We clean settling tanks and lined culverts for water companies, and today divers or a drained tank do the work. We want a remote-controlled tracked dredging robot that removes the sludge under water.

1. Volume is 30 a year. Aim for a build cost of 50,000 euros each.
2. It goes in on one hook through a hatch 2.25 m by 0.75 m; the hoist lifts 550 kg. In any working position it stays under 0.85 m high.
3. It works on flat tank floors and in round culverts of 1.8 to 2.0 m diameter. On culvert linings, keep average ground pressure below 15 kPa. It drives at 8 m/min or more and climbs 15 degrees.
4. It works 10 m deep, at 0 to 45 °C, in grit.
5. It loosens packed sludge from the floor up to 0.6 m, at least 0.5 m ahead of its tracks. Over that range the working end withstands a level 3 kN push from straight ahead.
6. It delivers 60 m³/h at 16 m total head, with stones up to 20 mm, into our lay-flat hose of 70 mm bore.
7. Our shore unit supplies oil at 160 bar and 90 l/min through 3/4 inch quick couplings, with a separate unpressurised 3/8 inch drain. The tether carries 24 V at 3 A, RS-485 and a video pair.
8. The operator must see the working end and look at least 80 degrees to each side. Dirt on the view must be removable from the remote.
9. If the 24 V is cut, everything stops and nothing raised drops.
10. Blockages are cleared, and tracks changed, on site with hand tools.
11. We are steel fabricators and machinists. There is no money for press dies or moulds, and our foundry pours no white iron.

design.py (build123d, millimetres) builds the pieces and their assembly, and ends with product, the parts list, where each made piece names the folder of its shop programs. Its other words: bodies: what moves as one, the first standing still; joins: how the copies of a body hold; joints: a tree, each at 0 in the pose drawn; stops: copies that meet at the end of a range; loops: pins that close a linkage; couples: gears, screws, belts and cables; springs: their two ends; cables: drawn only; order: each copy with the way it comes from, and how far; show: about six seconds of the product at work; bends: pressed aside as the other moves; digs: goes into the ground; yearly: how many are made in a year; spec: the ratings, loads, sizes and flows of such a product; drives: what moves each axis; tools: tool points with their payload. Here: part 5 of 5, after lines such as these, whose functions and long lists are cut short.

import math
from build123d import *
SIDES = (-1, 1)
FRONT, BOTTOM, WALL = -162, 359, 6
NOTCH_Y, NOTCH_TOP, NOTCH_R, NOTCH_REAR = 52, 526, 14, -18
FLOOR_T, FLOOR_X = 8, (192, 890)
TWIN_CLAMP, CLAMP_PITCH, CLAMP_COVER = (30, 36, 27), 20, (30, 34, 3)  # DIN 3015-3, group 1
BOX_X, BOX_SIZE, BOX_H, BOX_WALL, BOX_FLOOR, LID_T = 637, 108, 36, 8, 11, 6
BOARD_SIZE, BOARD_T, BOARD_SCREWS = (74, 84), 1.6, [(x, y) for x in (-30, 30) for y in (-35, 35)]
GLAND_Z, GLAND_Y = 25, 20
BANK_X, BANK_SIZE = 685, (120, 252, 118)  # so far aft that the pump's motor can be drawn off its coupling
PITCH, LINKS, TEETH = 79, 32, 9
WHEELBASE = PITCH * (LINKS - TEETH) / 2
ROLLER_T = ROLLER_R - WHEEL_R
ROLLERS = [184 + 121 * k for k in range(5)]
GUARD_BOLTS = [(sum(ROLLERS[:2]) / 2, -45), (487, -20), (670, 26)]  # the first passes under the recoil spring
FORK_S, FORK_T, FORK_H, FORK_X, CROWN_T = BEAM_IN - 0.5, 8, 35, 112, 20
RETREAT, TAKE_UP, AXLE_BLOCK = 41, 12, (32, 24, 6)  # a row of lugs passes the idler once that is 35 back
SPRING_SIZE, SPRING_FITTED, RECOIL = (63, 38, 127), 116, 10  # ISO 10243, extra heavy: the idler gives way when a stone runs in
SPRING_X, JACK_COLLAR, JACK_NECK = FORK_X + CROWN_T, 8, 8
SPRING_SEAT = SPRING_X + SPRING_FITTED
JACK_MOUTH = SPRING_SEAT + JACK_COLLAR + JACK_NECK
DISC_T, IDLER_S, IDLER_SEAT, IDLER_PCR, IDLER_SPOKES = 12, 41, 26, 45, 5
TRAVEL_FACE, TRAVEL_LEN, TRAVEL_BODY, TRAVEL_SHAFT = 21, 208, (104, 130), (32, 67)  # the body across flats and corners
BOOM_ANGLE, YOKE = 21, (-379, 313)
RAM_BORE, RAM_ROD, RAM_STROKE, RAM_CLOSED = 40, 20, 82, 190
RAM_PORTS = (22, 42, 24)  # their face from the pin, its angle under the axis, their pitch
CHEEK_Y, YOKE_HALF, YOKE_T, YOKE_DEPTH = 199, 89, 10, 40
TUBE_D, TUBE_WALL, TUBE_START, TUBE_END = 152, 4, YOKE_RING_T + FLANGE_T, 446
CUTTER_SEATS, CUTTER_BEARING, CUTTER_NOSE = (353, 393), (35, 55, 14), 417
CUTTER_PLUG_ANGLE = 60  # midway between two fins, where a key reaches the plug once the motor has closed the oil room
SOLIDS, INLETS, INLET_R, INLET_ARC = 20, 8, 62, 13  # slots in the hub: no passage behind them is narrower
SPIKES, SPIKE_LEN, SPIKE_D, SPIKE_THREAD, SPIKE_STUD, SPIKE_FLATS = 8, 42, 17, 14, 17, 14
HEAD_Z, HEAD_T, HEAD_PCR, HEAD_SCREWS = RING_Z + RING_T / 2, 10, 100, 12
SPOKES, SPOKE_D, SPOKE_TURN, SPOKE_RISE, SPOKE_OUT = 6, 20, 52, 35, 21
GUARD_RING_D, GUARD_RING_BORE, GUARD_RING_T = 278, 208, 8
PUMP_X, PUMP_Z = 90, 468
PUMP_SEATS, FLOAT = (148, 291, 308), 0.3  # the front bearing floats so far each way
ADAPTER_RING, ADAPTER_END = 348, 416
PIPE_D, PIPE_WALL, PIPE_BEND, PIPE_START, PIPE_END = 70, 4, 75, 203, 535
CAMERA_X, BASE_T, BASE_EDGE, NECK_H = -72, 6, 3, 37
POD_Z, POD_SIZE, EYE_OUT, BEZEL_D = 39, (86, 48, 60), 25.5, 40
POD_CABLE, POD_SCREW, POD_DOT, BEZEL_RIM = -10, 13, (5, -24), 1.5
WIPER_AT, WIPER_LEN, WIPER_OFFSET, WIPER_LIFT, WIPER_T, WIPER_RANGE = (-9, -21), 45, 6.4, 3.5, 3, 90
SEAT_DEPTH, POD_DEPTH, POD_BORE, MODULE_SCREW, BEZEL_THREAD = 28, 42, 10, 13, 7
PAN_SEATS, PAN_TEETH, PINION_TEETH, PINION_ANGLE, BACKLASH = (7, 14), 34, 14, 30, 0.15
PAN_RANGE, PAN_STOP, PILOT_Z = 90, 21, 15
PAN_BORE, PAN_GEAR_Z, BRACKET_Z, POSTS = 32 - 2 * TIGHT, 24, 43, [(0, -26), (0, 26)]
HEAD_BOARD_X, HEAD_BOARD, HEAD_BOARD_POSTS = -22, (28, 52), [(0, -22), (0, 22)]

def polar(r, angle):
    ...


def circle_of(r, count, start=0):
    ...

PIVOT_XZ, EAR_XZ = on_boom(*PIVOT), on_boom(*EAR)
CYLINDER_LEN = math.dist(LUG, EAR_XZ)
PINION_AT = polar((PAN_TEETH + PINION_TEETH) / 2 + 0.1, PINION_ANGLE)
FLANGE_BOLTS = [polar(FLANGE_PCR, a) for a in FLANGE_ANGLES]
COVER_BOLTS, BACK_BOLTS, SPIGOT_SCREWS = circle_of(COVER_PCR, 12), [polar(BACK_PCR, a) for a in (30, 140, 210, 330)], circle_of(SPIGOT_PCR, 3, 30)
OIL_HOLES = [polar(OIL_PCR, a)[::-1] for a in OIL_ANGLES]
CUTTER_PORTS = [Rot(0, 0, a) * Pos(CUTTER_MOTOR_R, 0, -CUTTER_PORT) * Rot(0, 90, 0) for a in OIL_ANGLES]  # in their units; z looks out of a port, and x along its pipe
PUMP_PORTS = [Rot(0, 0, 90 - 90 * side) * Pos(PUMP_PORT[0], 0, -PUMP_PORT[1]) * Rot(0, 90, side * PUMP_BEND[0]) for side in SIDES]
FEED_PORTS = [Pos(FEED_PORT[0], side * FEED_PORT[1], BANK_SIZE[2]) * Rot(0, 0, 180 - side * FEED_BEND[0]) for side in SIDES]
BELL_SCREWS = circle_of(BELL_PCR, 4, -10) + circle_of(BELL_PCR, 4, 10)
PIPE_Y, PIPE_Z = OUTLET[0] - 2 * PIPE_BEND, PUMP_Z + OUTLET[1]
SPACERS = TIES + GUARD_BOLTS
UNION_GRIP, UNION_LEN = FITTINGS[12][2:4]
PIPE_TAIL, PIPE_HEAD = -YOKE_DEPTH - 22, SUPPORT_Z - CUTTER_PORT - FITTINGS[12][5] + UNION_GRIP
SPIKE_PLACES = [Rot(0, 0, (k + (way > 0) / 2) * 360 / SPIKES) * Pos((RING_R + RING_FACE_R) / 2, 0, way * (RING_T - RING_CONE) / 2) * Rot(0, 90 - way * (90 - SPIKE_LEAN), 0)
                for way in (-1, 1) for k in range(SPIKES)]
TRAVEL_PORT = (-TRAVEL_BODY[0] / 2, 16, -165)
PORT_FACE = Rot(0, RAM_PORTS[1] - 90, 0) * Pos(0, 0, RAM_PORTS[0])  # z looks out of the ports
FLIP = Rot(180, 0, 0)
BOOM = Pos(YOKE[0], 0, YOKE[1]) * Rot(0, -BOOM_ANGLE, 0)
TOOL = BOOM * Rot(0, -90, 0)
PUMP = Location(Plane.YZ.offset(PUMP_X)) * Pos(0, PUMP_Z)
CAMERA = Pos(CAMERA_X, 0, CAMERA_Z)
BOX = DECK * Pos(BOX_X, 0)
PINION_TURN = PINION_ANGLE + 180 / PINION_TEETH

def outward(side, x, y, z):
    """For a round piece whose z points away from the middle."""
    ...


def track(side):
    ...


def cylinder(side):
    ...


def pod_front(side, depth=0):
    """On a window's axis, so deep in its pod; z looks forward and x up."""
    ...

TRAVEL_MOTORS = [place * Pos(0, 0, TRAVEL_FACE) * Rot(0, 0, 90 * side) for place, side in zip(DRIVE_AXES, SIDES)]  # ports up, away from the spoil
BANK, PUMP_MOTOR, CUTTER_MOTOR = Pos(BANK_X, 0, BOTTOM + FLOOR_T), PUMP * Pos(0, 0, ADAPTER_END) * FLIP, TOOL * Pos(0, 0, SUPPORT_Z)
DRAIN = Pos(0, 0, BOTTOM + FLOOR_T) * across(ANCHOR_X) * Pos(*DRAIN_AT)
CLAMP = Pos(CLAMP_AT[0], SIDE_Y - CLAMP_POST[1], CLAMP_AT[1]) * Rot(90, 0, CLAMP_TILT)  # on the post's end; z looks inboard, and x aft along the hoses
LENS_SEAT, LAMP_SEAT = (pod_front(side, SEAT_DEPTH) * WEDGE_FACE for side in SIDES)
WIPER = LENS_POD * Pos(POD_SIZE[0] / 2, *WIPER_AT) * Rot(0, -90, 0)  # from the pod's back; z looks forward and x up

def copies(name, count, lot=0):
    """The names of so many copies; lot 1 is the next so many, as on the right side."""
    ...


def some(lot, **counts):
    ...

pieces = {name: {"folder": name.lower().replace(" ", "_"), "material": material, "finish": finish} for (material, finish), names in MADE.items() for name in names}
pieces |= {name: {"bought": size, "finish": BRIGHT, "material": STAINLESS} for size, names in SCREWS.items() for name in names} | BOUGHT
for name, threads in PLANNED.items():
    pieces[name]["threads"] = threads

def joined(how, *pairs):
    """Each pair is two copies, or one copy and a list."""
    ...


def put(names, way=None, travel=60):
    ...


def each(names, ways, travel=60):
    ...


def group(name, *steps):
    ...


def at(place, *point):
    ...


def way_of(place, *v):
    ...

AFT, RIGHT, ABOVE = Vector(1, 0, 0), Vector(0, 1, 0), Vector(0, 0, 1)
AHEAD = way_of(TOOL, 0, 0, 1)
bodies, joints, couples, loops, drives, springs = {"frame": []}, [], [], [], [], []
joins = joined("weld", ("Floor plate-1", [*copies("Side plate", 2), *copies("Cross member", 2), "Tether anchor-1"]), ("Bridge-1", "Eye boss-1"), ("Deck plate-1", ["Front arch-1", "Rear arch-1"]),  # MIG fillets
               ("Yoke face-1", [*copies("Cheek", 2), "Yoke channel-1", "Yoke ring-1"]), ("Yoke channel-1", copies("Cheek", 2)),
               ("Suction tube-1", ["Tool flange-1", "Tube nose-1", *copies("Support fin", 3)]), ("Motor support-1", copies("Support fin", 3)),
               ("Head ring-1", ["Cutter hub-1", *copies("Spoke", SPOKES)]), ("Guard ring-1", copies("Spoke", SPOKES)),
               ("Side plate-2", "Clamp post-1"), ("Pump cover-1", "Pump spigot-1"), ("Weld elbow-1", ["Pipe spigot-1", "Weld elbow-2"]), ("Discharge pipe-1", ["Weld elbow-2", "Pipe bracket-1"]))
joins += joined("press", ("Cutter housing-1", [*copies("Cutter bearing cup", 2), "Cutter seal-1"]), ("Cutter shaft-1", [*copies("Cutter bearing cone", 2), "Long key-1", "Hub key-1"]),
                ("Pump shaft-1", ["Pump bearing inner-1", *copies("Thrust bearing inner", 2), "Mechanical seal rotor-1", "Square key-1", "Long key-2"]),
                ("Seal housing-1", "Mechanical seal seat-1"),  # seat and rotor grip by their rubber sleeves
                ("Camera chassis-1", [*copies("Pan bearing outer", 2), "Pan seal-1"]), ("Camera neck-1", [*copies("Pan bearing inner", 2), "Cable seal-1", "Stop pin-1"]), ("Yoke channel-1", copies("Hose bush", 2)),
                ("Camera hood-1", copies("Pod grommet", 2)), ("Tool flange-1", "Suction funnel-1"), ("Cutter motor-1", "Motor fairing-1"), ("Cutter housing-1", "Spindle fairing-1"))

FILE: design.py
joins += joined("clamp", ("Suction hose-1", copies("Hose clamp", 2)))
joins += joined("press", ("Suction hose-1", ["Yoke spigot-1", "Pump spigot-1"]))  # stretched over the beads
for n in (1, 2):  # cutting rings
    joins += joined("crimp", (f"Oil pipe-{n}", [f"Motor elbow-{n}", f"Hose union-{n}"]), (f"Pump pipe-{n}", [f"Pump elbow-{n}", f"Bank union-{n}"]), (f"Feed pipe-{n}", [f"Oil elbow-{n}", f"Oil elbow-{n + 2}"]))
joins += joined("glue", ("Wiper arm-1", "Wiper blade-1"))
frame_steps, track_steps, boom_steps = [], [], []


def hinge(name, on, moves, place, **more):
    joints.append({"name": name, "type": "hinge", "on": on, "moves": moves, "at": list(place.position), "axis": list(way_of(place, 0, 0, 1)), **more})


def slide(name, on, moves, place, **more):
    joints.append({"name": name, "type": "slide", "on": on, "moves": moves, "at": list(place.position), "axis": list(way_of(place, 1, 0, 0)), **more})


for lot, side in enumerate(SIDES):
    hand, n = ("left", "right")[lot], lot + 1
    out, up, lateral = way_of(track(side), 0, side, 0), way_of(track(side), 0, 0, 1), side * RIGHT
    block, wall, both = f"{hand.title()} pivot block-1", f"{hand.title()} shoulder wall-1", (out, -out)
    joins += joined("weld", ("Bulkhead-1", some(lot, Side_plate=1, Notch_wall=1, Step_wall=1, Tower_wall=1, Slot_cover=1)), (f"Tower wall-{n}", some(lot, Tower_back=1, Lug_boss=1)),
                    (f"Side plate-{n}", [wall, *some(lot, Shoulder_cover=1, Deck_cleat=2)]), (wall, [block, *some(lot, Shoulder_cover=1, Lug_web=1)]),
                    (f"Shoulder cover-{n}", [block, f"Lug web-{n}"]), *zip(copies("Cross member", 2), copies("Foot pad", 2, lot)),
                    (f"Track beam-{n}", some(lot, Beam_spacer=len(SPACERS), Beam_web=2, Jack_plate=1, Fork_ledge=4, Motor_spacer=1, Track_slide=1)), (f"Fork crown-{n}", copies("Fork leg", 2, lot)),
                    (f"Motor plate-{n}", some(lot, Motor_spacer=1, Motor_skid=1, Motor_bell=1)), (f"Motor bell-{n}", f"Bell ring-{n}"),
                    (f"Track guard-{n}", some(lot, Guard_panel=1, Guard_boss=len(GUARD_BOLTS))),
                    (f"Sprocket disc-{n}", copies("Sprocket pin", TEETH, lot)), (f"Sprocket ring-{n}", copies("Sprocket pin", TEETH, lot)))
    joins += joined("press", (f"Idler hub-{n}", some(lot, Idler_bearing_cup=2, Idler_seal=2)), (f"Cheek-{n}", some(lot, Pivot_bush=1, Eye_bush=1)), (f"Cylinder barrel-{n}", f"Eye bush-{n + 2}"),
                    (block, f"Pivot cap-{n}"), (wall, f"Lug cap-{n}"), (f"Motor flange-{n}", f"Drive seal-{n}"), (f"Jack plate-{n}", f"Jack plunger-{n}"))
    bodies[f"{hand} sprocket"] = some(lot, Sprocket_disc=1, Sprocket_ring=1, Sprocket_pin=TEETH, Sprocket_washer=6, Sprocket_bolt=6, Sprocket_hub=1, Shaft_washer=1, Shaft_bolt=1, Travel_motor_shaft=1)
    bodies[f"{hand} idler"] = some(lot, Idler_hub=1, Idler_plug=1, Idler_disc=2, Idler_screw=2 * IDLER_SPOKES, Idler_bearing_cup=2, Idler_seal=2)
    bodies[f"{hand} barrel"] = [f"Cylinder barrel-{n}", f"Eye bush-{n + 2}", *copies("Eye O-ring", 2, lot + 2)]
    bodies[f"{hand} rod"] = some(lot, Cylinder_rod=1, Ear_pin=1, Ear_clip=1, Ear_nipple=1)
    forward = Rot(90, 0, 0)
    hinge(f"{hand} track", "frame", f"{hand} sprocket", track(side) * Pos(WHEELBASE, 0, 0) * forward)
    bodies[f"{hand} jack"] = some(lot, Jack_barrel=1, Spring_bolt=1, Recoil_spring=1)
    bodies[f"{hand} fork"] = some(lot, Fork_crown=1, Fork_leg=2, Axle_block=2, Idler_washer=2, Idler_bolt=2, Idler_axle=1, Idler_bearing_cone=2, Idler_collar=2, Idler_shim=2) + copies("Idler O-ring", 2, lot)
    slide(f"{hand} tensioner", "frame", f"{hand} jack", track(side) * Pos(JACK_MOUTH, 0), range=[0, RETREAT], holds_by="load")  # it stands on grease, against the belt's pull
    slide(f"{hand} recoil", f"{hand} jack", f"{hand} fork", track(side) * Pos(FORK_X, 0), range=[0, RECOIL])
    springs.append({"copy": f"Recoil spring-{n}", "from": [f"{hand} jack", list(at(track(side), SPRING_SEAT, 0))], "to": [f"{hand} fork", list(at(track(side), SPRING_X, 0))]})
    hinge(f"{hand} idler", f"{hand} fork", f"{hand} idler", track(side) * forward)
    couples.append({"follows": f"{hand} idler", "drive": f"{hand} track", "between": [f"Idler disc-{2 * n}", f"Sprocket disc-{n}"], "belt": f"Track belt-{n}"})
    drives.append({"joint": f"{hand} track", "by": some(lot, Travel_motor=1, Travel_motor_shaft=1), "rated": 500, "peak": 660, "speed": 78})  # slowed and stopped by counterbalance valves
    frame_steps += [
        *each(some(lot, Notch_wall=1, Step_wall=1, Tower_wall=1), [ABOVE] * 3, 160), put(f"Tower back-{n}", AFT, 30), put(copies("Deck cleat", 2, lot), ABOVE, 80),
        put(copies("Foot pad", 2, lot), out), put(f"Lug boss-{n}", lateral), put(f"Slot cover-{n}", ABOVE, 30), put(f"Shoulder cover-{n}", lateral, 80),
        put(block, lateral), put(f"Lug web-{n}", lateral), put(wall, lateral, 90)]
    steps = [put(f"Track beam-{n}"), put(copies("Beam spacer", len(SPACERS), lot), -up, 120), put(some(lot, Beam_web=2, Jack_plate=1, Fork_ledge=4), -up, 130), *each(some(lot, Motor_spacer=1, Motor_plate=1, Motor_skid=1), [-out] * 3),
             *each(some(lot, Motor_bell=1, Bell_ring=1), [out] * 2), put(f"Track slide-{n}", up), put(f"Jack plunger-{n}", -AFT, 430),
             put(f"Backup ring-{n}", -AFT, 20), put(f"Plunger O-ring-{n}", -AFT, 20), put(f"Grease riser-{n}", up), put(f"Grease valve-{n}", out, 20)]
    for k, x in enumerate(ROLLERS):
        r, name = lot * len(ROLLERS) + k, f"{hand} roller {k + 1}"
        bodies[name] = some(r, Roller=1, Roller_plug=1, Roller_bearing_outer=2, Roller_seal=2)
        hinge(name, "frame", name, track(side) * Pos(x, 0, ROLLER_T) * forward)
        couples.append({"follows": name, "drive": f"{hand} track", "between": [f"Roller-{r + 1}", f"Sprocket disc-{n}"], "belt": f"Track belt-{n}"})
        joins += joined("press", (f"Roller-{r + 1}", some(r, Roller_bearing_outer=2, Roller_seal=2)))
        steps += [group(name, put(f"Roller-{r + 1}"), put(f"Roller axle-{r + 1}", out, 130), *each([some(2 * r + e, Roller_bearing_inner=1, Roller_bearing_outer=1) for e in (0, 1)], both),
                        *each(copies("Roller O-ring", 2, r), both), *each(copies("Roller seal", 2, r), both), *each(copies("Roller collar", 2, r), both), put(f"Roller plug-{r + 1}", AFT, 15)), put(f"@{name}", -up, 100)]
    steps += [
        *each([copies("Roller bolt", 10, lot)[e::2] for e in (0, 1)], both, 30),
        group(f"{hand} idler", put(f"Idler hub-{n}"), *each(copies("Idler disc", 2, lot), both), *each([copies("Idler screw", IDLER_SPOKES, 2 * lot + e) for e in (0, 1)], both),
              put(f"Idler axle-{n}", out, 130), *each(copies("Idler shim", 2, lot), both), *each([some(2 * lot + e, Idler_bearing_cone=1, Idler_bearing_cup=1) for e in (0, 1)], both),
              *each(copies("Idler O-ring", 2, lot), both), *each(copies("Idler seal", 2, lot), both), *each(copies("Idler collar", 2, lot), both), put(f"Idler plug-{n}", AFT, 15),
              group(f"{hand} fork", put(f"Fork crown-{n}"), put(copies("Fork leg", 2, lot), -AFT), put(f"Recoil spring-{n}", AFT), put(f"Jack barrel-{n}", AFT, 130), put(f"Spring bolt-{n}", -AFT, 200)),
              put(f"@{hand} fork", AFT, 160)),
        put(f"@{hand} idler", -AFT, 360), *each(copies("Axle block", 2, lot), both), *each(copies("Idler washer", 2, lot), both), *each(copies("Idler bolt", 2, lot), both),
        group(f"{hand} drive", put(some(lot, Travel_motor=1, Travel_motor_shaft=1)), *each([f"Travel motor O-ring-{n}", f"Motor flange-{n}", copies("Travel motor bolt", 4, lot), f"Drive seal-{n}"], [out] * 4, 80)),
        put(f"@{hand} drive", out, TRAVEL_LEN + 60), put(copies("Bell screw", len(BELL_SCREWS), lot), out),
        group(f"{hand} sprocket", put(f"Sprocket disc-{n}"), put(copies("Sprocket pin", TEETH, lot), -out, 160), put(f"Sprocket ring-{n}", -out),
              put(f"Sprocket hub-{n}", out), put(copies("Sprocket washer", 6, lot), out), put(copies("Sprocket bolt", 6, lot), out)),
        put(f"@{hand} sprocket", out, 180), put(f"Shaft washer-{n}", out), put(f"Shaft bolt-{n}", out),
        {"put": [f"Track belt-{n}"], "in_place": "wound"}]  # endless: slack with the idler drawn back, it goes over the sprocket and then the idler
    track_steps += [group(f"{hand} track unit", *steps), put(f"@{hand} track unit", out, 400), put(copies("Tie bolt", 4, lot), out, 155),
                    group(f"{hand} guard", put(f"Track guard-{n}"), put(f"Guard panel-{n}", out), put(copies("Guard boss", len(GUARD_BOLTS), lot), -out)), put(f"@{hand} guard", out),
                    put(copies("Guard bolt", len(GUARD_BOLTS), lot), -out, 155)]
    hinge(f"{hand} cylinder", "frame", f"{hand} barrel", cylinder(side) * Rot(-90, 0, 0), range=[-8, 28])
    slide(f"{hand} ram", f"{hand} barrel", f"{hand} rod", cylinder(side), range=[RAM_CLOSED - CYLINDER_LEN, RAM_CLOSED + RAM_STROKE - CYLINDER_LEN])
    loops.append({"between": [f"{hand} rod", "boom"], "at": [EAR_XZ[0], side * CHEEK_Y, EAR_XZ[1]], "axis": [0, 1, 0]})
    boom_steps += [put(f"Pivot pin-{n}", -lateral, 110), {"put": [f"Keeper plate-{n}"], "path": [[100, 0, 0], list(-40 * lateral), [0, 0, 220]]}, put(copies("Keeper bolt", 2, lot), -lateral, 30),
                   group(f"{hand} cylinder", put(some(lot, Cylinder_barrel=1, Cylinder_rod=1)), put(f"Eye bush-{n + 2}", lateral), *each(copies("Eye O-ring", 2, lot + 2), (-lateral, lateral), 10)),
                   put(f"@{hand} cylinder", way_of(cylinder(side), 0, 0, -1), 90), put(f"Lug pin-{n}", lateral, 110), put(f"Lug screw-{n}", AFT, 25),
                   put(copies("Pin nipple", 2, lot), lateral, 20), put(some(lot, Pivot_cap=1, Lug_cap=1), lateral, 15), put(f"Ear pin-{n}", -RIGHT), put(f"Ear clip-{n}", ABOVE, 30), put(f"Ear nipple-{n}", RIGHT, 15)]

bodies["boom"] = some(0, Cheek=2, Yoke_face=1, Yoke_channel=1, Yoke_spigot=1, Yoke_ring=1, Pivot_bush=2, Spigot_screw=3, Tool_flange=1, Flange_bolt=8, Suction_tube=1, Tube_nose=1,
                      Motor_support=1, Support_fin=3, Cutter_motor=1, Cutter_housing=1, Cutter_motor_screw=4, Cutter_bearing_cup=2, Cutter_seal=1, Cutter_plug=1, Suction_hose=1, Hose_bush=2,
                      Oil_pipe=2, Motor_elbow=2, Hose_union=2, Eye_bush=2, Suction_funnel=1, Motor_fairing=1, Spindle_fairing=1)
bodies["boom"] += ["Hose clamp-2", "Cutter motor O-ring-1", "Spindle O-ring-1", "Flange O-ring-1", *copies("Pivot O-ring", 4), *copies("Eye O-ring", 4)]
bodies["cutter"] = some(0, Cutter_motor_shaft=1, Cutter_shaft=1, Cutter_bearing_cone=2, Coupling=1, Coupling_screw=1, Long_key=1, Hub_key=1, Cutter_collar=1, Cutter_spacer=1, Cutter_shim=1, Cutter_hub=1, End_washer=1, End_bolt=1, Head_ring=1,
                        Spoke=SPOKES, Guard_ring=1, Spike_ring=1, Head_screw=HEAD_SCREWS - 1, Ring_boss=1, Boss_screw=1, Spike=2 * SPIKES) + ["Cutter O-ring-1"]
bodies["impeller"] = some(0, Pump_shaft=1, Pump_bearing_inner=1, Thrust_bearing_inner=2, Pump_nut=1, Pump_motor_shaft=1, Mechanical_seal_rotor=1, Impeller=1, Pump_coupling=1, Square_key=1)
bodies["impeller"] += some(1, End_bolt=1, Coupling_screw=1, Long_key=1) + ["Impeller washer-1"]
bodies["camera"] = some(0, Camera_chassis=1, Pan_seal=1, Pan_bearing_outer=2, Motor_post=4, Motor_bracket=1, Camera_board=1, Post_screw=4, Pod_grommet=2, Pan_motor=1, Pan_motor_screw=2, Camera_hood=1, Hood_screw=4,
                        Lens_pod=1, Lamp_pod=1, Pod_screw=4, Camera_module=1, Module_screw=2, Thermal_pad=1, Lamp_board=1, Lamp_screw=2, Window=2, Bezel=2, Wiper_motor=1, Wiper_motor_screw=1,
                        Blanking_screw=1, Pod_wedge=2, Wedge_screw=2) + copies("Pod O-ring", 2) + copies("Screw O-ring", 4) + copies("Window O-ring", 2) + ["Hood O-ring-1", "Cable gland-3"]
bodies["wiper"] = some(0, Wiper_spindle=1, Wiper_arm=1, Wiper_blade=1, Wiper_washer=1, Wiper_screw=1)
bodies["pinion"] = some(0, Pan_pinion=1, Pinion_screw=1, Pan_motor_shaft=1)
hinge("boom", "frame", "boom", outward(1, PIVOT_XZ[0], 0, PIVOT_XZ[1]), range=[BOOM_ANGLE - 30, BOOM_ANGLE + 15])
hinge("cutter", "boom", "cutter", TOOL * Pos(0, 0, CUTTER_SEATS[1]))
hinge("pump", "frame", "impeller", PUMP * Pos(0, 0, PUMP_SEATS[0]) * FLIP)
hinge("camera pan", "frame", "camera", CAMERA, range=[-PAN_RANGE, PAN_RANGE])
hinge("pan pinion", "camera", "pinion", CAMERA * Pos(*PINION_AT, BRACKET_Z))
hinge("wiper", "camera", "wiper", WIPER * Pos(0, 0, POD_SIZE[0] / 2) * FLIP, range=[0, WIPER_RANGE])
couples.append({"follows": "pan pinion", "drive": "camera pan", "ratio": PAN_TEETH / PINION_TEETH, "between": ["Pan pinion-1", "Pan gear-1"]})
drives += [
    {"joint": "boom", "by": ["Cylinder barrel-1", "Cylinder rod-1"], "rated": 2400, "peak": 2700, "speed": 8, "brake": True},  # both cylinders, locked by holding valves
    {"joint": "cutter", "by": ["Cutter motor-1", "Cutter motor shaft-1"], "rated": 200, "peak": 260, "speed": 300},
    {"joint": "pump", "by": ["Pump motor-1", "Pump motor shaft-1"], "rated": 55, "peak": 62, "speed": 13200},  # 60 m3/h at 16 m take about 30 N m
    {"joint": "camera pan", "by": ["Pan motor-1", "Pan motor shaft-1"], "rated": 2, "peak": 4, "speed": 20},
    {"joint": "wiper", "by": ["Wiper motor-1", "Wiper spindle-1"], "rated": 0.1, "peak": 0.2, "speed": 120},
]
TOOL_UP = way_of(TOOL, 1, 0, 0)
order = [
    put("Floor plate-1"), put(copies("Cross member", 2), -ABOVE), put("Tether anchor-1", ABOVE), *each(copies("Side plate", 2), (-RIGHT, RIGHT)), put("Bulkhead-1", -AFT, 160), *frame_steps,
    put("Clamp post-1", -RIGHT), put("Drain coupling-1", AFT), put("Drain nut-1", -AFT, 30),
    group("pump",
          group("pump rotor", put("Pump shaft-1"), *each([some(k, Thrust_bearing_inner=1, Thrust_bearing_outer=1) for k in (0, 1)], (AFT, AFT), 90), put("Pump nut-1", AFT), put("Square key-1", RIGHT, 20), put("Pump coupling-1", AFT), put("Coupling screw-2", -ABOVE, 15)),
          put("Bearing housing-1"), put("@pump rotor", AFT, 320), put(some(0, Pump_bearing_inner=1, Pump_bearing_outer=1), -AFT, 150), *each(copies("Housing O-ring", 2), (-AFT, AFT), 120),
          put("Motor adapter-1", AFT, 90), put(copies("Adapter screw", 4), AFT, 110),
          put("Seal housing-1", -AFT, 120), put(["Mechanical seal seat-1", "Mechanical seal rotor-1"], -AFT, 100), put(copies("Seal housing screw", 4), -AFT), *each(copies("Pump plug", 4), (ABOVE, -ABOVE) * 2, 15),
          {"put": ["Pump foot-1"], "path": [[-8, 0, 0], [0, 0, -60]]}, put(copies("Front foot screw", 2), -AFT), put("Pump foot-2", -ABOVE), put(copies("Rear foot screw", 2), AFT, 30),
          group("casing", put("Pump casing-1"), put("Casing O-ring-1", AFT, 10)), put("@casing", -AFT, 100), put(copies("Casing screw", 4), -AFT, 110),
          put("Back liner-1", -AFT, 100),
          *[{"put": [f"Liner {name}-{k + 1}"], "path": [[18.2, 0, 0], [0, *p]]} for k, p in enumerate(BACK_BOLTS) for name in ("washer", "bolt")], {"put": ["Long key-2"], "path": [[0, 8, 0], [-90, 0, 0]]},
          put("Impeller-1", -AFT, 90), put("Impeller washer-1", -AFT), put("End bolt-2", -AFT, 70),
          put("Cover shim-1", -AFT), group("pump cover", put("Pump cover-1"), put("Pump spigot-1", -AFT), put("Wear plate-1", AFT), put(copies("Wear plate bolt", 3), -AFT), put("Cover O-ring-1", AFT, 20)),
          put("@pump cover", -AFT), put(copies("Cover bolt", len(COVER_BOLTS)), -AFT), put("Pump motor O-ring-1", AFT), put(["Pump motor-1", "Pump motor shaft-1"], AFT), put(copies("Pump motor screw", 2), AFT, 130)),
    {"put": ["@pump"], "path": [[0, 25.6, 0], [0, 0, 320]]}, put(copies("Foot bolt", 4), -ABOVE, 30),

    group("discharge", put("Weld elbow-1"), put("Pipe spigot-1", -AFT), put("Weld elbow-2", -RIGHT), put("Discharge pipe-1", AFT), put("Pipe bracket-1", RIGHT - ABOVE), put("Pipe O-ring-1", -AFT, 20)),
    {"put": ["@discharge"], "path": [[52, 0, 0], [0, -220, 0]]},
    group("bridge", put("Bridge-1"), put("Eye boss-1", ABOVE), put("Lifting eye-1", ABOVE)), put("@bridge", ABOVE, 220), put(copies("Bridge shim", 2), ABOVE, 160),
    *each([copies("Bridge washer", 2, lot) for lot in range(2)], (-RIGHT, RIGHT), 10), put(copies("Bracket bolt", 2), -RIGHT, 55), put(copies("Bridge bolt", 2), RIGHT),
    *each(copies("Pump elbow", 2), (-RIGHT, RIGHT), 20), put(copies("Pump pipe", 2), way_of(PUMP_MOTOR * PUMP_PORTS[0], 1, 0, 0), 25),
    group("valve bank", put("Valve bank-1"), put(copies("Bank union", 2), -AFT, 20),
          *[step for n in (3, 4) for step in (group(f"elbow {n}", put(f"Oil elbow-{n}"), put(f"Port O-ring-{n + 2}", -ABOVE, 20)), put(f"@elbow {n}", ABOVE))],
          *each(copies("Feed pipe", 2), [way_of(port, 1, 0, 0) for port in FEED_PORTS], 30)),
    {"put": ["@valve bank"], "path": [[20, 0, 0], [0, 0, 240]]}, put(copies("Bank bolt", 4), -ABOVE, 30),
    group("deck", put("Deck plate-1"), put(["Front arch-1", "Rear arch-1"], ABOVE),
          group("junction box", put("Junction box-1"), put(copies("Board pillar", 4), ABOVE), put("Control board-1", ABOVE), put(copies("Board screw", 4), ABOVE),
                put("Box O-ring-1", ABOVE), put("Box lid-1", ABOVE), put(copies("Lid screw", 4), ABOVE)),
          put("@junction box", ABOVE, 70), put(copies("Box screw", 2), -ABOVE), put(copies("Cable gland", 2), -AFT, 100), put("Tether socket-1", AFT, 100),
          *[step for n in (1, 2) for step in (
              group(f"coupling {n}", put(f"Oil coupling-{n}"), put(f"Port O-ring-{n}", -AFT, 20)), group(f"elbow {n}", put(f"Oil elbow-{n}"), put(f"Port O-ring-{n + 2}", ABOVE, 20)),
              group(f"block {n}", put(f"Coupling block-{n}"), put(f"@coupling {n}", AFT), put(f"@elbow {n}", -ABOVE)), put(f"@block {n}", ABOVE, 80))],
          put(copies("Block screw", 8), -ABOVE)),
    {"put": ["@deck"], "path": [[-22.5, 0, 0], [0, 0, 100]]}, put(copies("Deck screw", 4), ABOVE),
    *track_steps,
    group("yoke", put("Yoke face-1"), put("Yoke channel-1", -AHEAD), *each(copies("Cheek", 2), (-RIGHT, RIGHT)), put("Yoke ring-1", AHEAD), *each([some(lot, Pivot_bush=1, Eye_bush=1) for lot in range(2)], (-RIGHT, RIGHT)),
          *each(copies("Pivot O-ring", 4) + copies("Eye O-ring", 4), (RIGHT, -RIGHT, -RIGHT, RIGHT) * 2, 10),
          put("Yoke spigot-1", AHEAD, 120), put(copies("Spigot screw", 3), AHEAD), put(copies("Hose bush", 2), -AHEAD)),
    put("@yoke", AHEAD, 200), *boom_steps,
    {"put": ["Hose clamp-1"], "path": [[-50, 0, 0], [0, 0, 200]]}, {"put": ["Hose clamp-2"], "path": [list(-40 * AHEAD), [0, 0, 220]]}, {"put": ["Suction hose-1"], "in_place": "threaded"},  # fed through the bulkhead
    group("tool", put("Suction tube-1"), put("Tool flange-1", -AHEAD), group("support", put("Motor support-1"), *each(copies("Support fin", 3), [way_of(TOOL, *p, 0) for p in circle_of(1, 3)])),
          put("@support", AHEAD), put("Tube nose-1", AHEAD), put("Flange O-ring-1", -AHEAD, 20), put("Spindle O-ring-1", AHEAD, 170), put("Cutter motor O-ring-1", -AHEAD, 250),
          group("cutter spindle", put("Cutter housing-1"), put(some(0, Cutter_bearing_cone=1, Cutter_bearing_cup=1), -AHEAD, 110),
                group("cutter shaft", put("Cutter shaft-1"), put("Long key-1", TOOL_UP, 20), put("Coupling-1", -AHEAD), put("Coupling screw-1", -RIGHT, 15)), put("@cutter shaft", -AHEAD, 220),
                *each(["Cutter spacer-1", "Cutter shim-1", some(1, Cutter_bearing_cone=1, Cutter_bearing_cup=1), "Cutter seal-1", "Cutter collar-1", "Cutter O-ring-1"], [AHEAD] * 6, 100),
                put("Hub key-1", TOOL_UP, 20)),
          group("cutter motor", put(["Cutter motor-1", "Cutter motor shaft-1"]), put("Motor fairing-1", -AHEAD, 140),
                *each(copies("Motor elbow", 2), [way_of(TOOL * port, 0, 0, 1) for port in CUTTER_PORTS], 20), put(copies("Oil pipe", 2), -AHEAD, 20)),
          put("@cutter spindle", AHEAD, 200), put("@cutter motor", -AHEAD, 320), put(copies("Cutter motor screw", 4), AHEAD, 200),
          {"put": ["Cutter plug-1"], "path": [list(12 * way_of(TOOL, *polar(1, CUTTER_PLUG_ANGLE), 0)), list(90 * AHEAD)]},  # after the oil
          put("Spindle fairing-1", AHEAD, 170), put("Suction funnel-1", -AHEAD, 180),
          group("cutter head", put("Head ring-1"), put("Cutter hub-1", -AHEAD), put(copies("Spoke", SPOKES), AHEAD), put("Guard ring-1", AHEAD), put("Spike ring-1", -AHEAD), put(copies("Head screw", HEAD_SCREWS - 1), -AHEAD),
                put("Ring boss-1", -AHEAD), put("Boss screw-1", -AHEAD, 80),
                *each(copies("Spike", 2 * SPIKES), [way_of(TOOL * place, 0, 0, 1) for place in SPIKE_PLACES], 20)),
          put("@cutter head", AHEAD, 100), put("End washer-1", AHEAD), put("End bolt-1", AHEAD)),
    put("@tool", AHEAD, 120), {"put": copies("Hose union", 2), "path": [list(-25 * AHEAD), list(-150 * TOOL_UP)]}, *each(["Twin clamp-1", "Clamp cover-1", "Clamp bolt-1"], [-RIGHT] * 3),
    *[{"put": [name], "path": [list(40 * AHEAD), list(way_of(TOOL, *p, 0))]} for name, p in zip(copies("Flange bolt", 8), FLANGE_BOLTS)],
    group("camera", put("Camera chassis-1"), *each([some(k, Pan_bearing_inner=1, Pan_bearing_outer=1) for k in (1, 0)], (-ABOVE, -ABOVE), 30), put("Pan seal-1", -ABOVE, 20),
          group("neck", put("Camera neck-1"), put("Stop pin-1", ABOVE, 15)), put("@neck", -ABOVE),
          put("Cable seal-1", -ABOVE, 30), put("Pan gear-1", ABOVE, 30), put("Gear screw-1", (*polar(1, PINION_ANGLE + 180), 0), 15), put(copies("Motor post", 4), ABOVE),
          group("pan drive", put("Motor bracket-1"), put(["Pan motor-1", "Pan motor shaft-1"], ABOVE, 30), put(copies("Pan motor screw", 2), -ABOVE, 20), put("Pan pinion-1", -ABOVE, 20),
                put("Pinion screw-1", (*polar(1, PINION_TURN), 0), 10)),
          put("@pan drive", ABOVE, 30), put("Camera board-1", ABOVE), put(copies("Post screw", 4), ABOVE),
          group("camera hood", put("Camera hood-1"), put("Hood O-ring-1", -ABOVE, 10), *each(copies("Pod grommet", 2), (RIGHT, -RIGHT), 16),
                *each([[f"Pod O-ring-{k + 1}", *copies("Screw O-ring", 2, k)] for k in (0, 1)], (-RIGHT, RIGHT), 10), put("Lens pod-1", -RIGHT, 20), put("Lamp pod-1", RIGHT, 20),
                *each([copies("Pod screw", 2, k) for k in (0, 1)], (RIGHT, -RIGHT), 20), put(copies("Pod wedge", 2), -AFT), put(copies("Wedge screw", 2), -AFT),
                put(["Camera module-1", "Thermal pad-1"], -AFT), put("Lamp board-1", -AFT), {"put": some(0, Module_screw=2, Lamp_screw=2), "path": [list(way_of(LAMP_SEAT, 0, 0, 8.5)), [-40, 0, 0]]},
                put(copies("Window O-ring", 2), -AFT, 20), put(copies("Window", 2), -AFT, 20), put(copies("Bezel", 2), -AFT, 20), put("Cable gland-3", AFT, 20),
                put(["Wiper motor-1", "Wiper spindle-1"], AFT, 100), put("Wiper motor screw-1", AFT, 20), group("wiper arm", put("Wiper arm-1"), put("Wiper blade-1", AFT, 10)), put("@wiper arm", -AFT, 20),
                put("Wiper washer-1", -AFT, 20), put(["Wiper screw-1", "Blanking screw-1"], -AFT, 20)),
          put("@camera hood", ABOVE, 70), put(copies("Hood screw", 4), -ABOVE, 20), put("Camera base-1", -ABOVE, 20), put(copies("Neck screw", 3), -ABOVE, 20)),
    put("@camera", ABOVE, 90), put(copies("Base bolt", 4), ABOVE, 15),
]


def line(d, *stops, finish="black rubber"):
    """A hose or cable through (point, direction) or (point, direction, body)."""
    return {"d": d, "finish": finish, "through": [[stop[2] if len(stop) > 2 else "frame", [round(v, 2) for v in stop[0]], [round(v, 4) for v in Vector(stop[1]).normalized()]] for stop in stops]}


HOSE_END = 40  # a swaged end is rigid so far from its port; the thermoplastic hoses bend to a radius of 35


def hose_end(port, body="frame"):
    return [(at(port, 0, 0, z), way_of(port, 0, 0, -1), body) for z in (HOSE_END, 0)]


def bank_end(y, z):
    return [((BANK_X - x, y, z), -AFT) for x in (0, HOSE_END)]


# Oil, 16 MPa and up to 90 l/min from the shore unit: left coupling (pressure) > valve bank > right coupling (return).
#   Valve sections: left track and right track (4 l/min each, counterbalanced), boom (2 l/min, holding valves), cutter (6 l/min, crossover relief), pump (58 l/min).
#   The pump's motor drains by a line of its own to the third coupling, and so to the tank without pressure. The orbital motors' shaft seals bear the return's 10 to 40 bar.
# 24 V, 3 A from the shore unit through the tether socket, with the RS-485 and video pairs. The stop button on the remote cuts it: all spools centre and the boom stays locked.
#   24 V: fuse > control board > switched supply and RS-485 to the valve bank (1.3 A), by the left gland.
#   24 V: control board > camera cable, by the right gland > camera board: lamp board (0.12 A, low-side switch), pan motor (bridge, 0.9 A peak), camera module (0.1 A).
#   24 V, 0.05 A: the camera module's wiper output, called over the video pair > gland in the lens pod > wiper motor with its own driver.
#   5 V, 0.05 A: regulator on the control board > controller, line driver and, by the camera cable and the camera board, the pan motor's encoder.
BANK_TOP, BANK_LOW, PLUG_Z, HEAD_PLUG_Z = BOTTOM + FLOOR_T + BANK_SIZE[2], BOTTOM + FLOOR_T, BOX_FLOOR + 5 + BOARD_T + 3, BRACKET_Z + BOARD_T + 5
BOOM_LOOPS = [  # slack for the boom: the cutter's hoses are clamped 335 and 315 from their unions
    [((-117, 46, 322), (-0.2, -1.1, -1.3)), ((-127, -10, 302), (-0.7, -2.3, 0.4)), ((-180, -57, 327), (-1.8, -0.4, 0.3))],
    [((-104, 40, 304), (-0.4, -0.8, -0.9)), ((-141, 9, 287), (-1.9, -0.8, 0.3)), ((-191, 14, 319), (-0.6, 0.7, 0.9))],
]
cables = []
for lot, side in enumerate(SIDES):
    for k, way in enumerate(SIDES):
        port, (x, y) = TRAVEL_MOTORS[lot] * Pos(TRAVEL_PORT[0], -side * way * TRAVEL_PORT[1], TRAVEL_PORT[2]) * Rot(0, -90, 0), (745 - 30 * k, side * (42 - 30 * k))
        cables.append(line(12, ((x, y, BANK_LOW), -ABOVE), ((815, side * (38 - 28 * k), 296 + 16 * k), AFT), *hose_end(port)))  # with a swept end at the bank
        port, z = cylinder(side) * PORT_FACE * Pos(-way * RAM_PORTS[2] / 2, 0), 426 + 14 * k
        run = [((480, side * 120, z), -AFT), ((310, side * 120, z), -AFT), ((170, side * CHEEK_Y, z), -AFT), ((115, side * CHEEK_Y, z), -AFT), ((30 + 2 * k, side * CHEEK_Y, 460 + 20 * k), (-1, 0, 1.2))]
        cables.append(line(10, *bank_end(side * 108, 436 + 24 * k), *run, *hose_end(port, f"{('left', 'right')[lot]} barrel")))
    port, z = BOOM * Pos(UNION_LEN - UNION_GRIP - PIPE_TAIL + 12, *OIL_HOLES[lot]) * Rot(0, 90, 0), 404 - 18 * lot
    run = [((480, 120, z), -AFT), ((200, 134, z), -AFT), ((90, 134, z), -AFT)]
    clamped = [(at(CLAMP, -way * TWIN_CLAMP[0] / 2, -side * CLAMP_PITCH / 2, TWIN_CLAMP[2] / 2), way_of(CLAMP, -1, 0, 0)) for way in SIDES]
    cables.append(line(12, *bank_end(108, 412 - 24 * lot), *run, *clamped, *BOOM_LOOPS[lot], *hose_end(port, "boom")))
cables += [
    line(10, (at(PUMP_MOTOR, 0, 52, -100), -ABOVE), ((PUMP_X + ADAPTER_END + 100, -36, 381), -RIGHT), ((690, -137, 385), AFT), ((800, -135, 387), AFT), (at(DRAIN, 0, 0, -18), AFT)),
    line(4, (at(BOX, BOX_SIZE / 2 - BOX_WALL, 0, GLAND_Z), -AFT), (at(BOX, 30, 0, PLUG_Z + 2), (-1, 0, -0.5))),
    line(5, (at(BOX, -30, -GLAND_Y, PLUG_Z + 2), (-1, 0, 0.5)), (at(BOX, -46, -GLAND_Y, GLAND_Z), -AFT), (at(BOX, -80, -GLAND_Y, GLAND_Z), -AFT), ((500, -66, 543), (-1, -0.6, -0.4)),
         ((478, -84, 521), -ABOVE), ((505, -84, 499), AFT), ((600, -66, 505), AFT), ((BANK_X, -60, 507), AFT), ((BANK_X + 24, -60, BANK_TOP), -ABOVE)),
    line(5, (at(BOX, -30, GLAND_Y, PLUG_Z + 2), (-1, 0, 0.5)), (at(BOX, -46, GLAND_Y, GLAND_Z), -AFT), (at(BOX, -80, GLAND_Y, GLAND_Z), -AFT), ((500, 66, 543), (-1, 0.6, -0.4)),
         ((420, 122, 493), -AFT), ((200, 138, 483), -AFT), ((60, 138, 483), -AFT), ((10, 50, 513), (-0.4, -1, 0)), ((-50, 0, 512), -AFT), ((CAMERA_X, 0, NOTCH_TOP + 8), ABOVE), (at(CAMERA, 0, 0, 36), ABOVE)),
    line(4, (at(CAMERA, 0, 0, 36), ABOVE), (at(CAMERA, 0, 0, 48), ABOVE, "camera"), (at(CAMERA, HEAD_BOARD_X + 10, 0, HEAD_PLUG_Z), (-1, 0, -1), "camera")),
    line(3, (at(CAMERA, HEAD_BOARD_X - 4, 14.5, HEAD_PLUG_Z), (1, 0, 1), "camera"), (at(CAMERA, PINION_AT[0] - 12, 14, 57), AFT, "camera")),
    line(4, (at(WIPER, 0, 0, -2), AFT, "camera"), (at(WIPER, 0, 0, -23), AFT, "camera"), (at(pod_front(-1, POD_SIZE[0] + 23), 0, 0, 0), -AFT, "camera"),
         (at(pod_front(-1, POD_DEPTH), 0, 0, 0), -AFT, "camera"), (at(LENS_SEAT, 0, -2.5, 0), -AFT, "camera")),
]
for side, seat, plug in zip(SIDES, (LENS_SEAT * Pos(0, 2), LAMP_SEAT), ((-7, -14.5), (3, -14.5))):
    across_hood = [(at(CAMERA, POD_CABLE - 8, 0, 61), RIGHT, "camera")] * (side > 0)
    cables.append(line(2, (at(CAMERA, HEAD_BOARD_X + plug[0], plug[1], HEAD_PLUG_Z), (1, 0, 1), "camera"), *across_hood, (at(CAMERA, -6, side * 17, 52), (0, 0.2 * side, -1), "camera"),
                       (at(CAMERA, POD_CABLE, side * 29, POD_Z), side * RIGHT, "camera"), (at(CAMERA, POD_CABLE, side * 53, POD_Z), side * RIGHT, "camera"), (seat.position, -AFT, "camera")))

product = {
    "name": "Tracked dredging robot",
    "yearly": 30,
    "pieces": pieces,
    "bodies": bodies,
    "joins": joins,
    "joints": joints,
    "loops": loops,
    "couples": couples,
    "drives": drives,
    "springs": springs,
    "stops": [{"joint": "camera pan", "at": side * PAN_RANGE, "between": ["Camera chassis-1", "Stop pin-1"]} for side in SIDES],
    "digs": ["Guard ring-1", "Spike ring-1", *copies("Spike", 2 * SPIKES)],
    "bends": [["Wiper blade-1", "Window-1"], ["Wiper blade-1", "Bezel-1"]],
    "tools": [{"on": "Guard ring-1", "at": list((TOOL * Pos(0, 0, HEAD_Z + HEAD_T + SPOKE_RISE + GUARD_RING_T)).position), "payload_kg": 10}],  # the slurry in tube and hose
    "cables": cables,
    "order": order,
    "show": [
        {"move": {"boom": 34, "camera pan": 60, "wiper": WIPER_RANGE}, "seconds": 1.5},
        {"move": {"left track": 216, "right track": 216, "camera pan": -45, "wiper": 0}, "seconds": 1.5},
        {"move": {"boom": 0, "cutter": 360, "pump": 1440, "camera pan": 0}, "seconds": 1.5},
        {"move": {"cutter": 1080, "pump": 4320, "left track": 324, "right track": 108}, "seconds": 2, "steady": True},
    ],
    "spec": {
        "grams": 400000,
        "use": "vehicle, outdoor, wet", "celsius": [0, 45], "volts": 24, "depth_m": 10, "ip": 68, "screws": "medium-strength thread lock",
        "loads": [{"joint": "cutter", "newton_metres": 200}, {"joint": "left track", "newton_metres": 500}, {"joint": "pump", "newton_metres": 55}, {"in": "Coupling block-1", "bar": 160},
                  {"on": "Lifting eye-1", "newtons": 4500, "way": [0, 0, 1]}, {"on": "Guard ring-1", "newtons": 3000, "way": [1, 0, 0]}],  # its weight on the hook; the tracks' push
        "flows": [{"of": "water", "bar": 2, "in": list(at(TOOL, -INLET_R, 0, TUBE_END - 20)), "out": [PIPE_END - 10, PIPE_Y, PIPE_Z], "bore": 20}],
    },
}
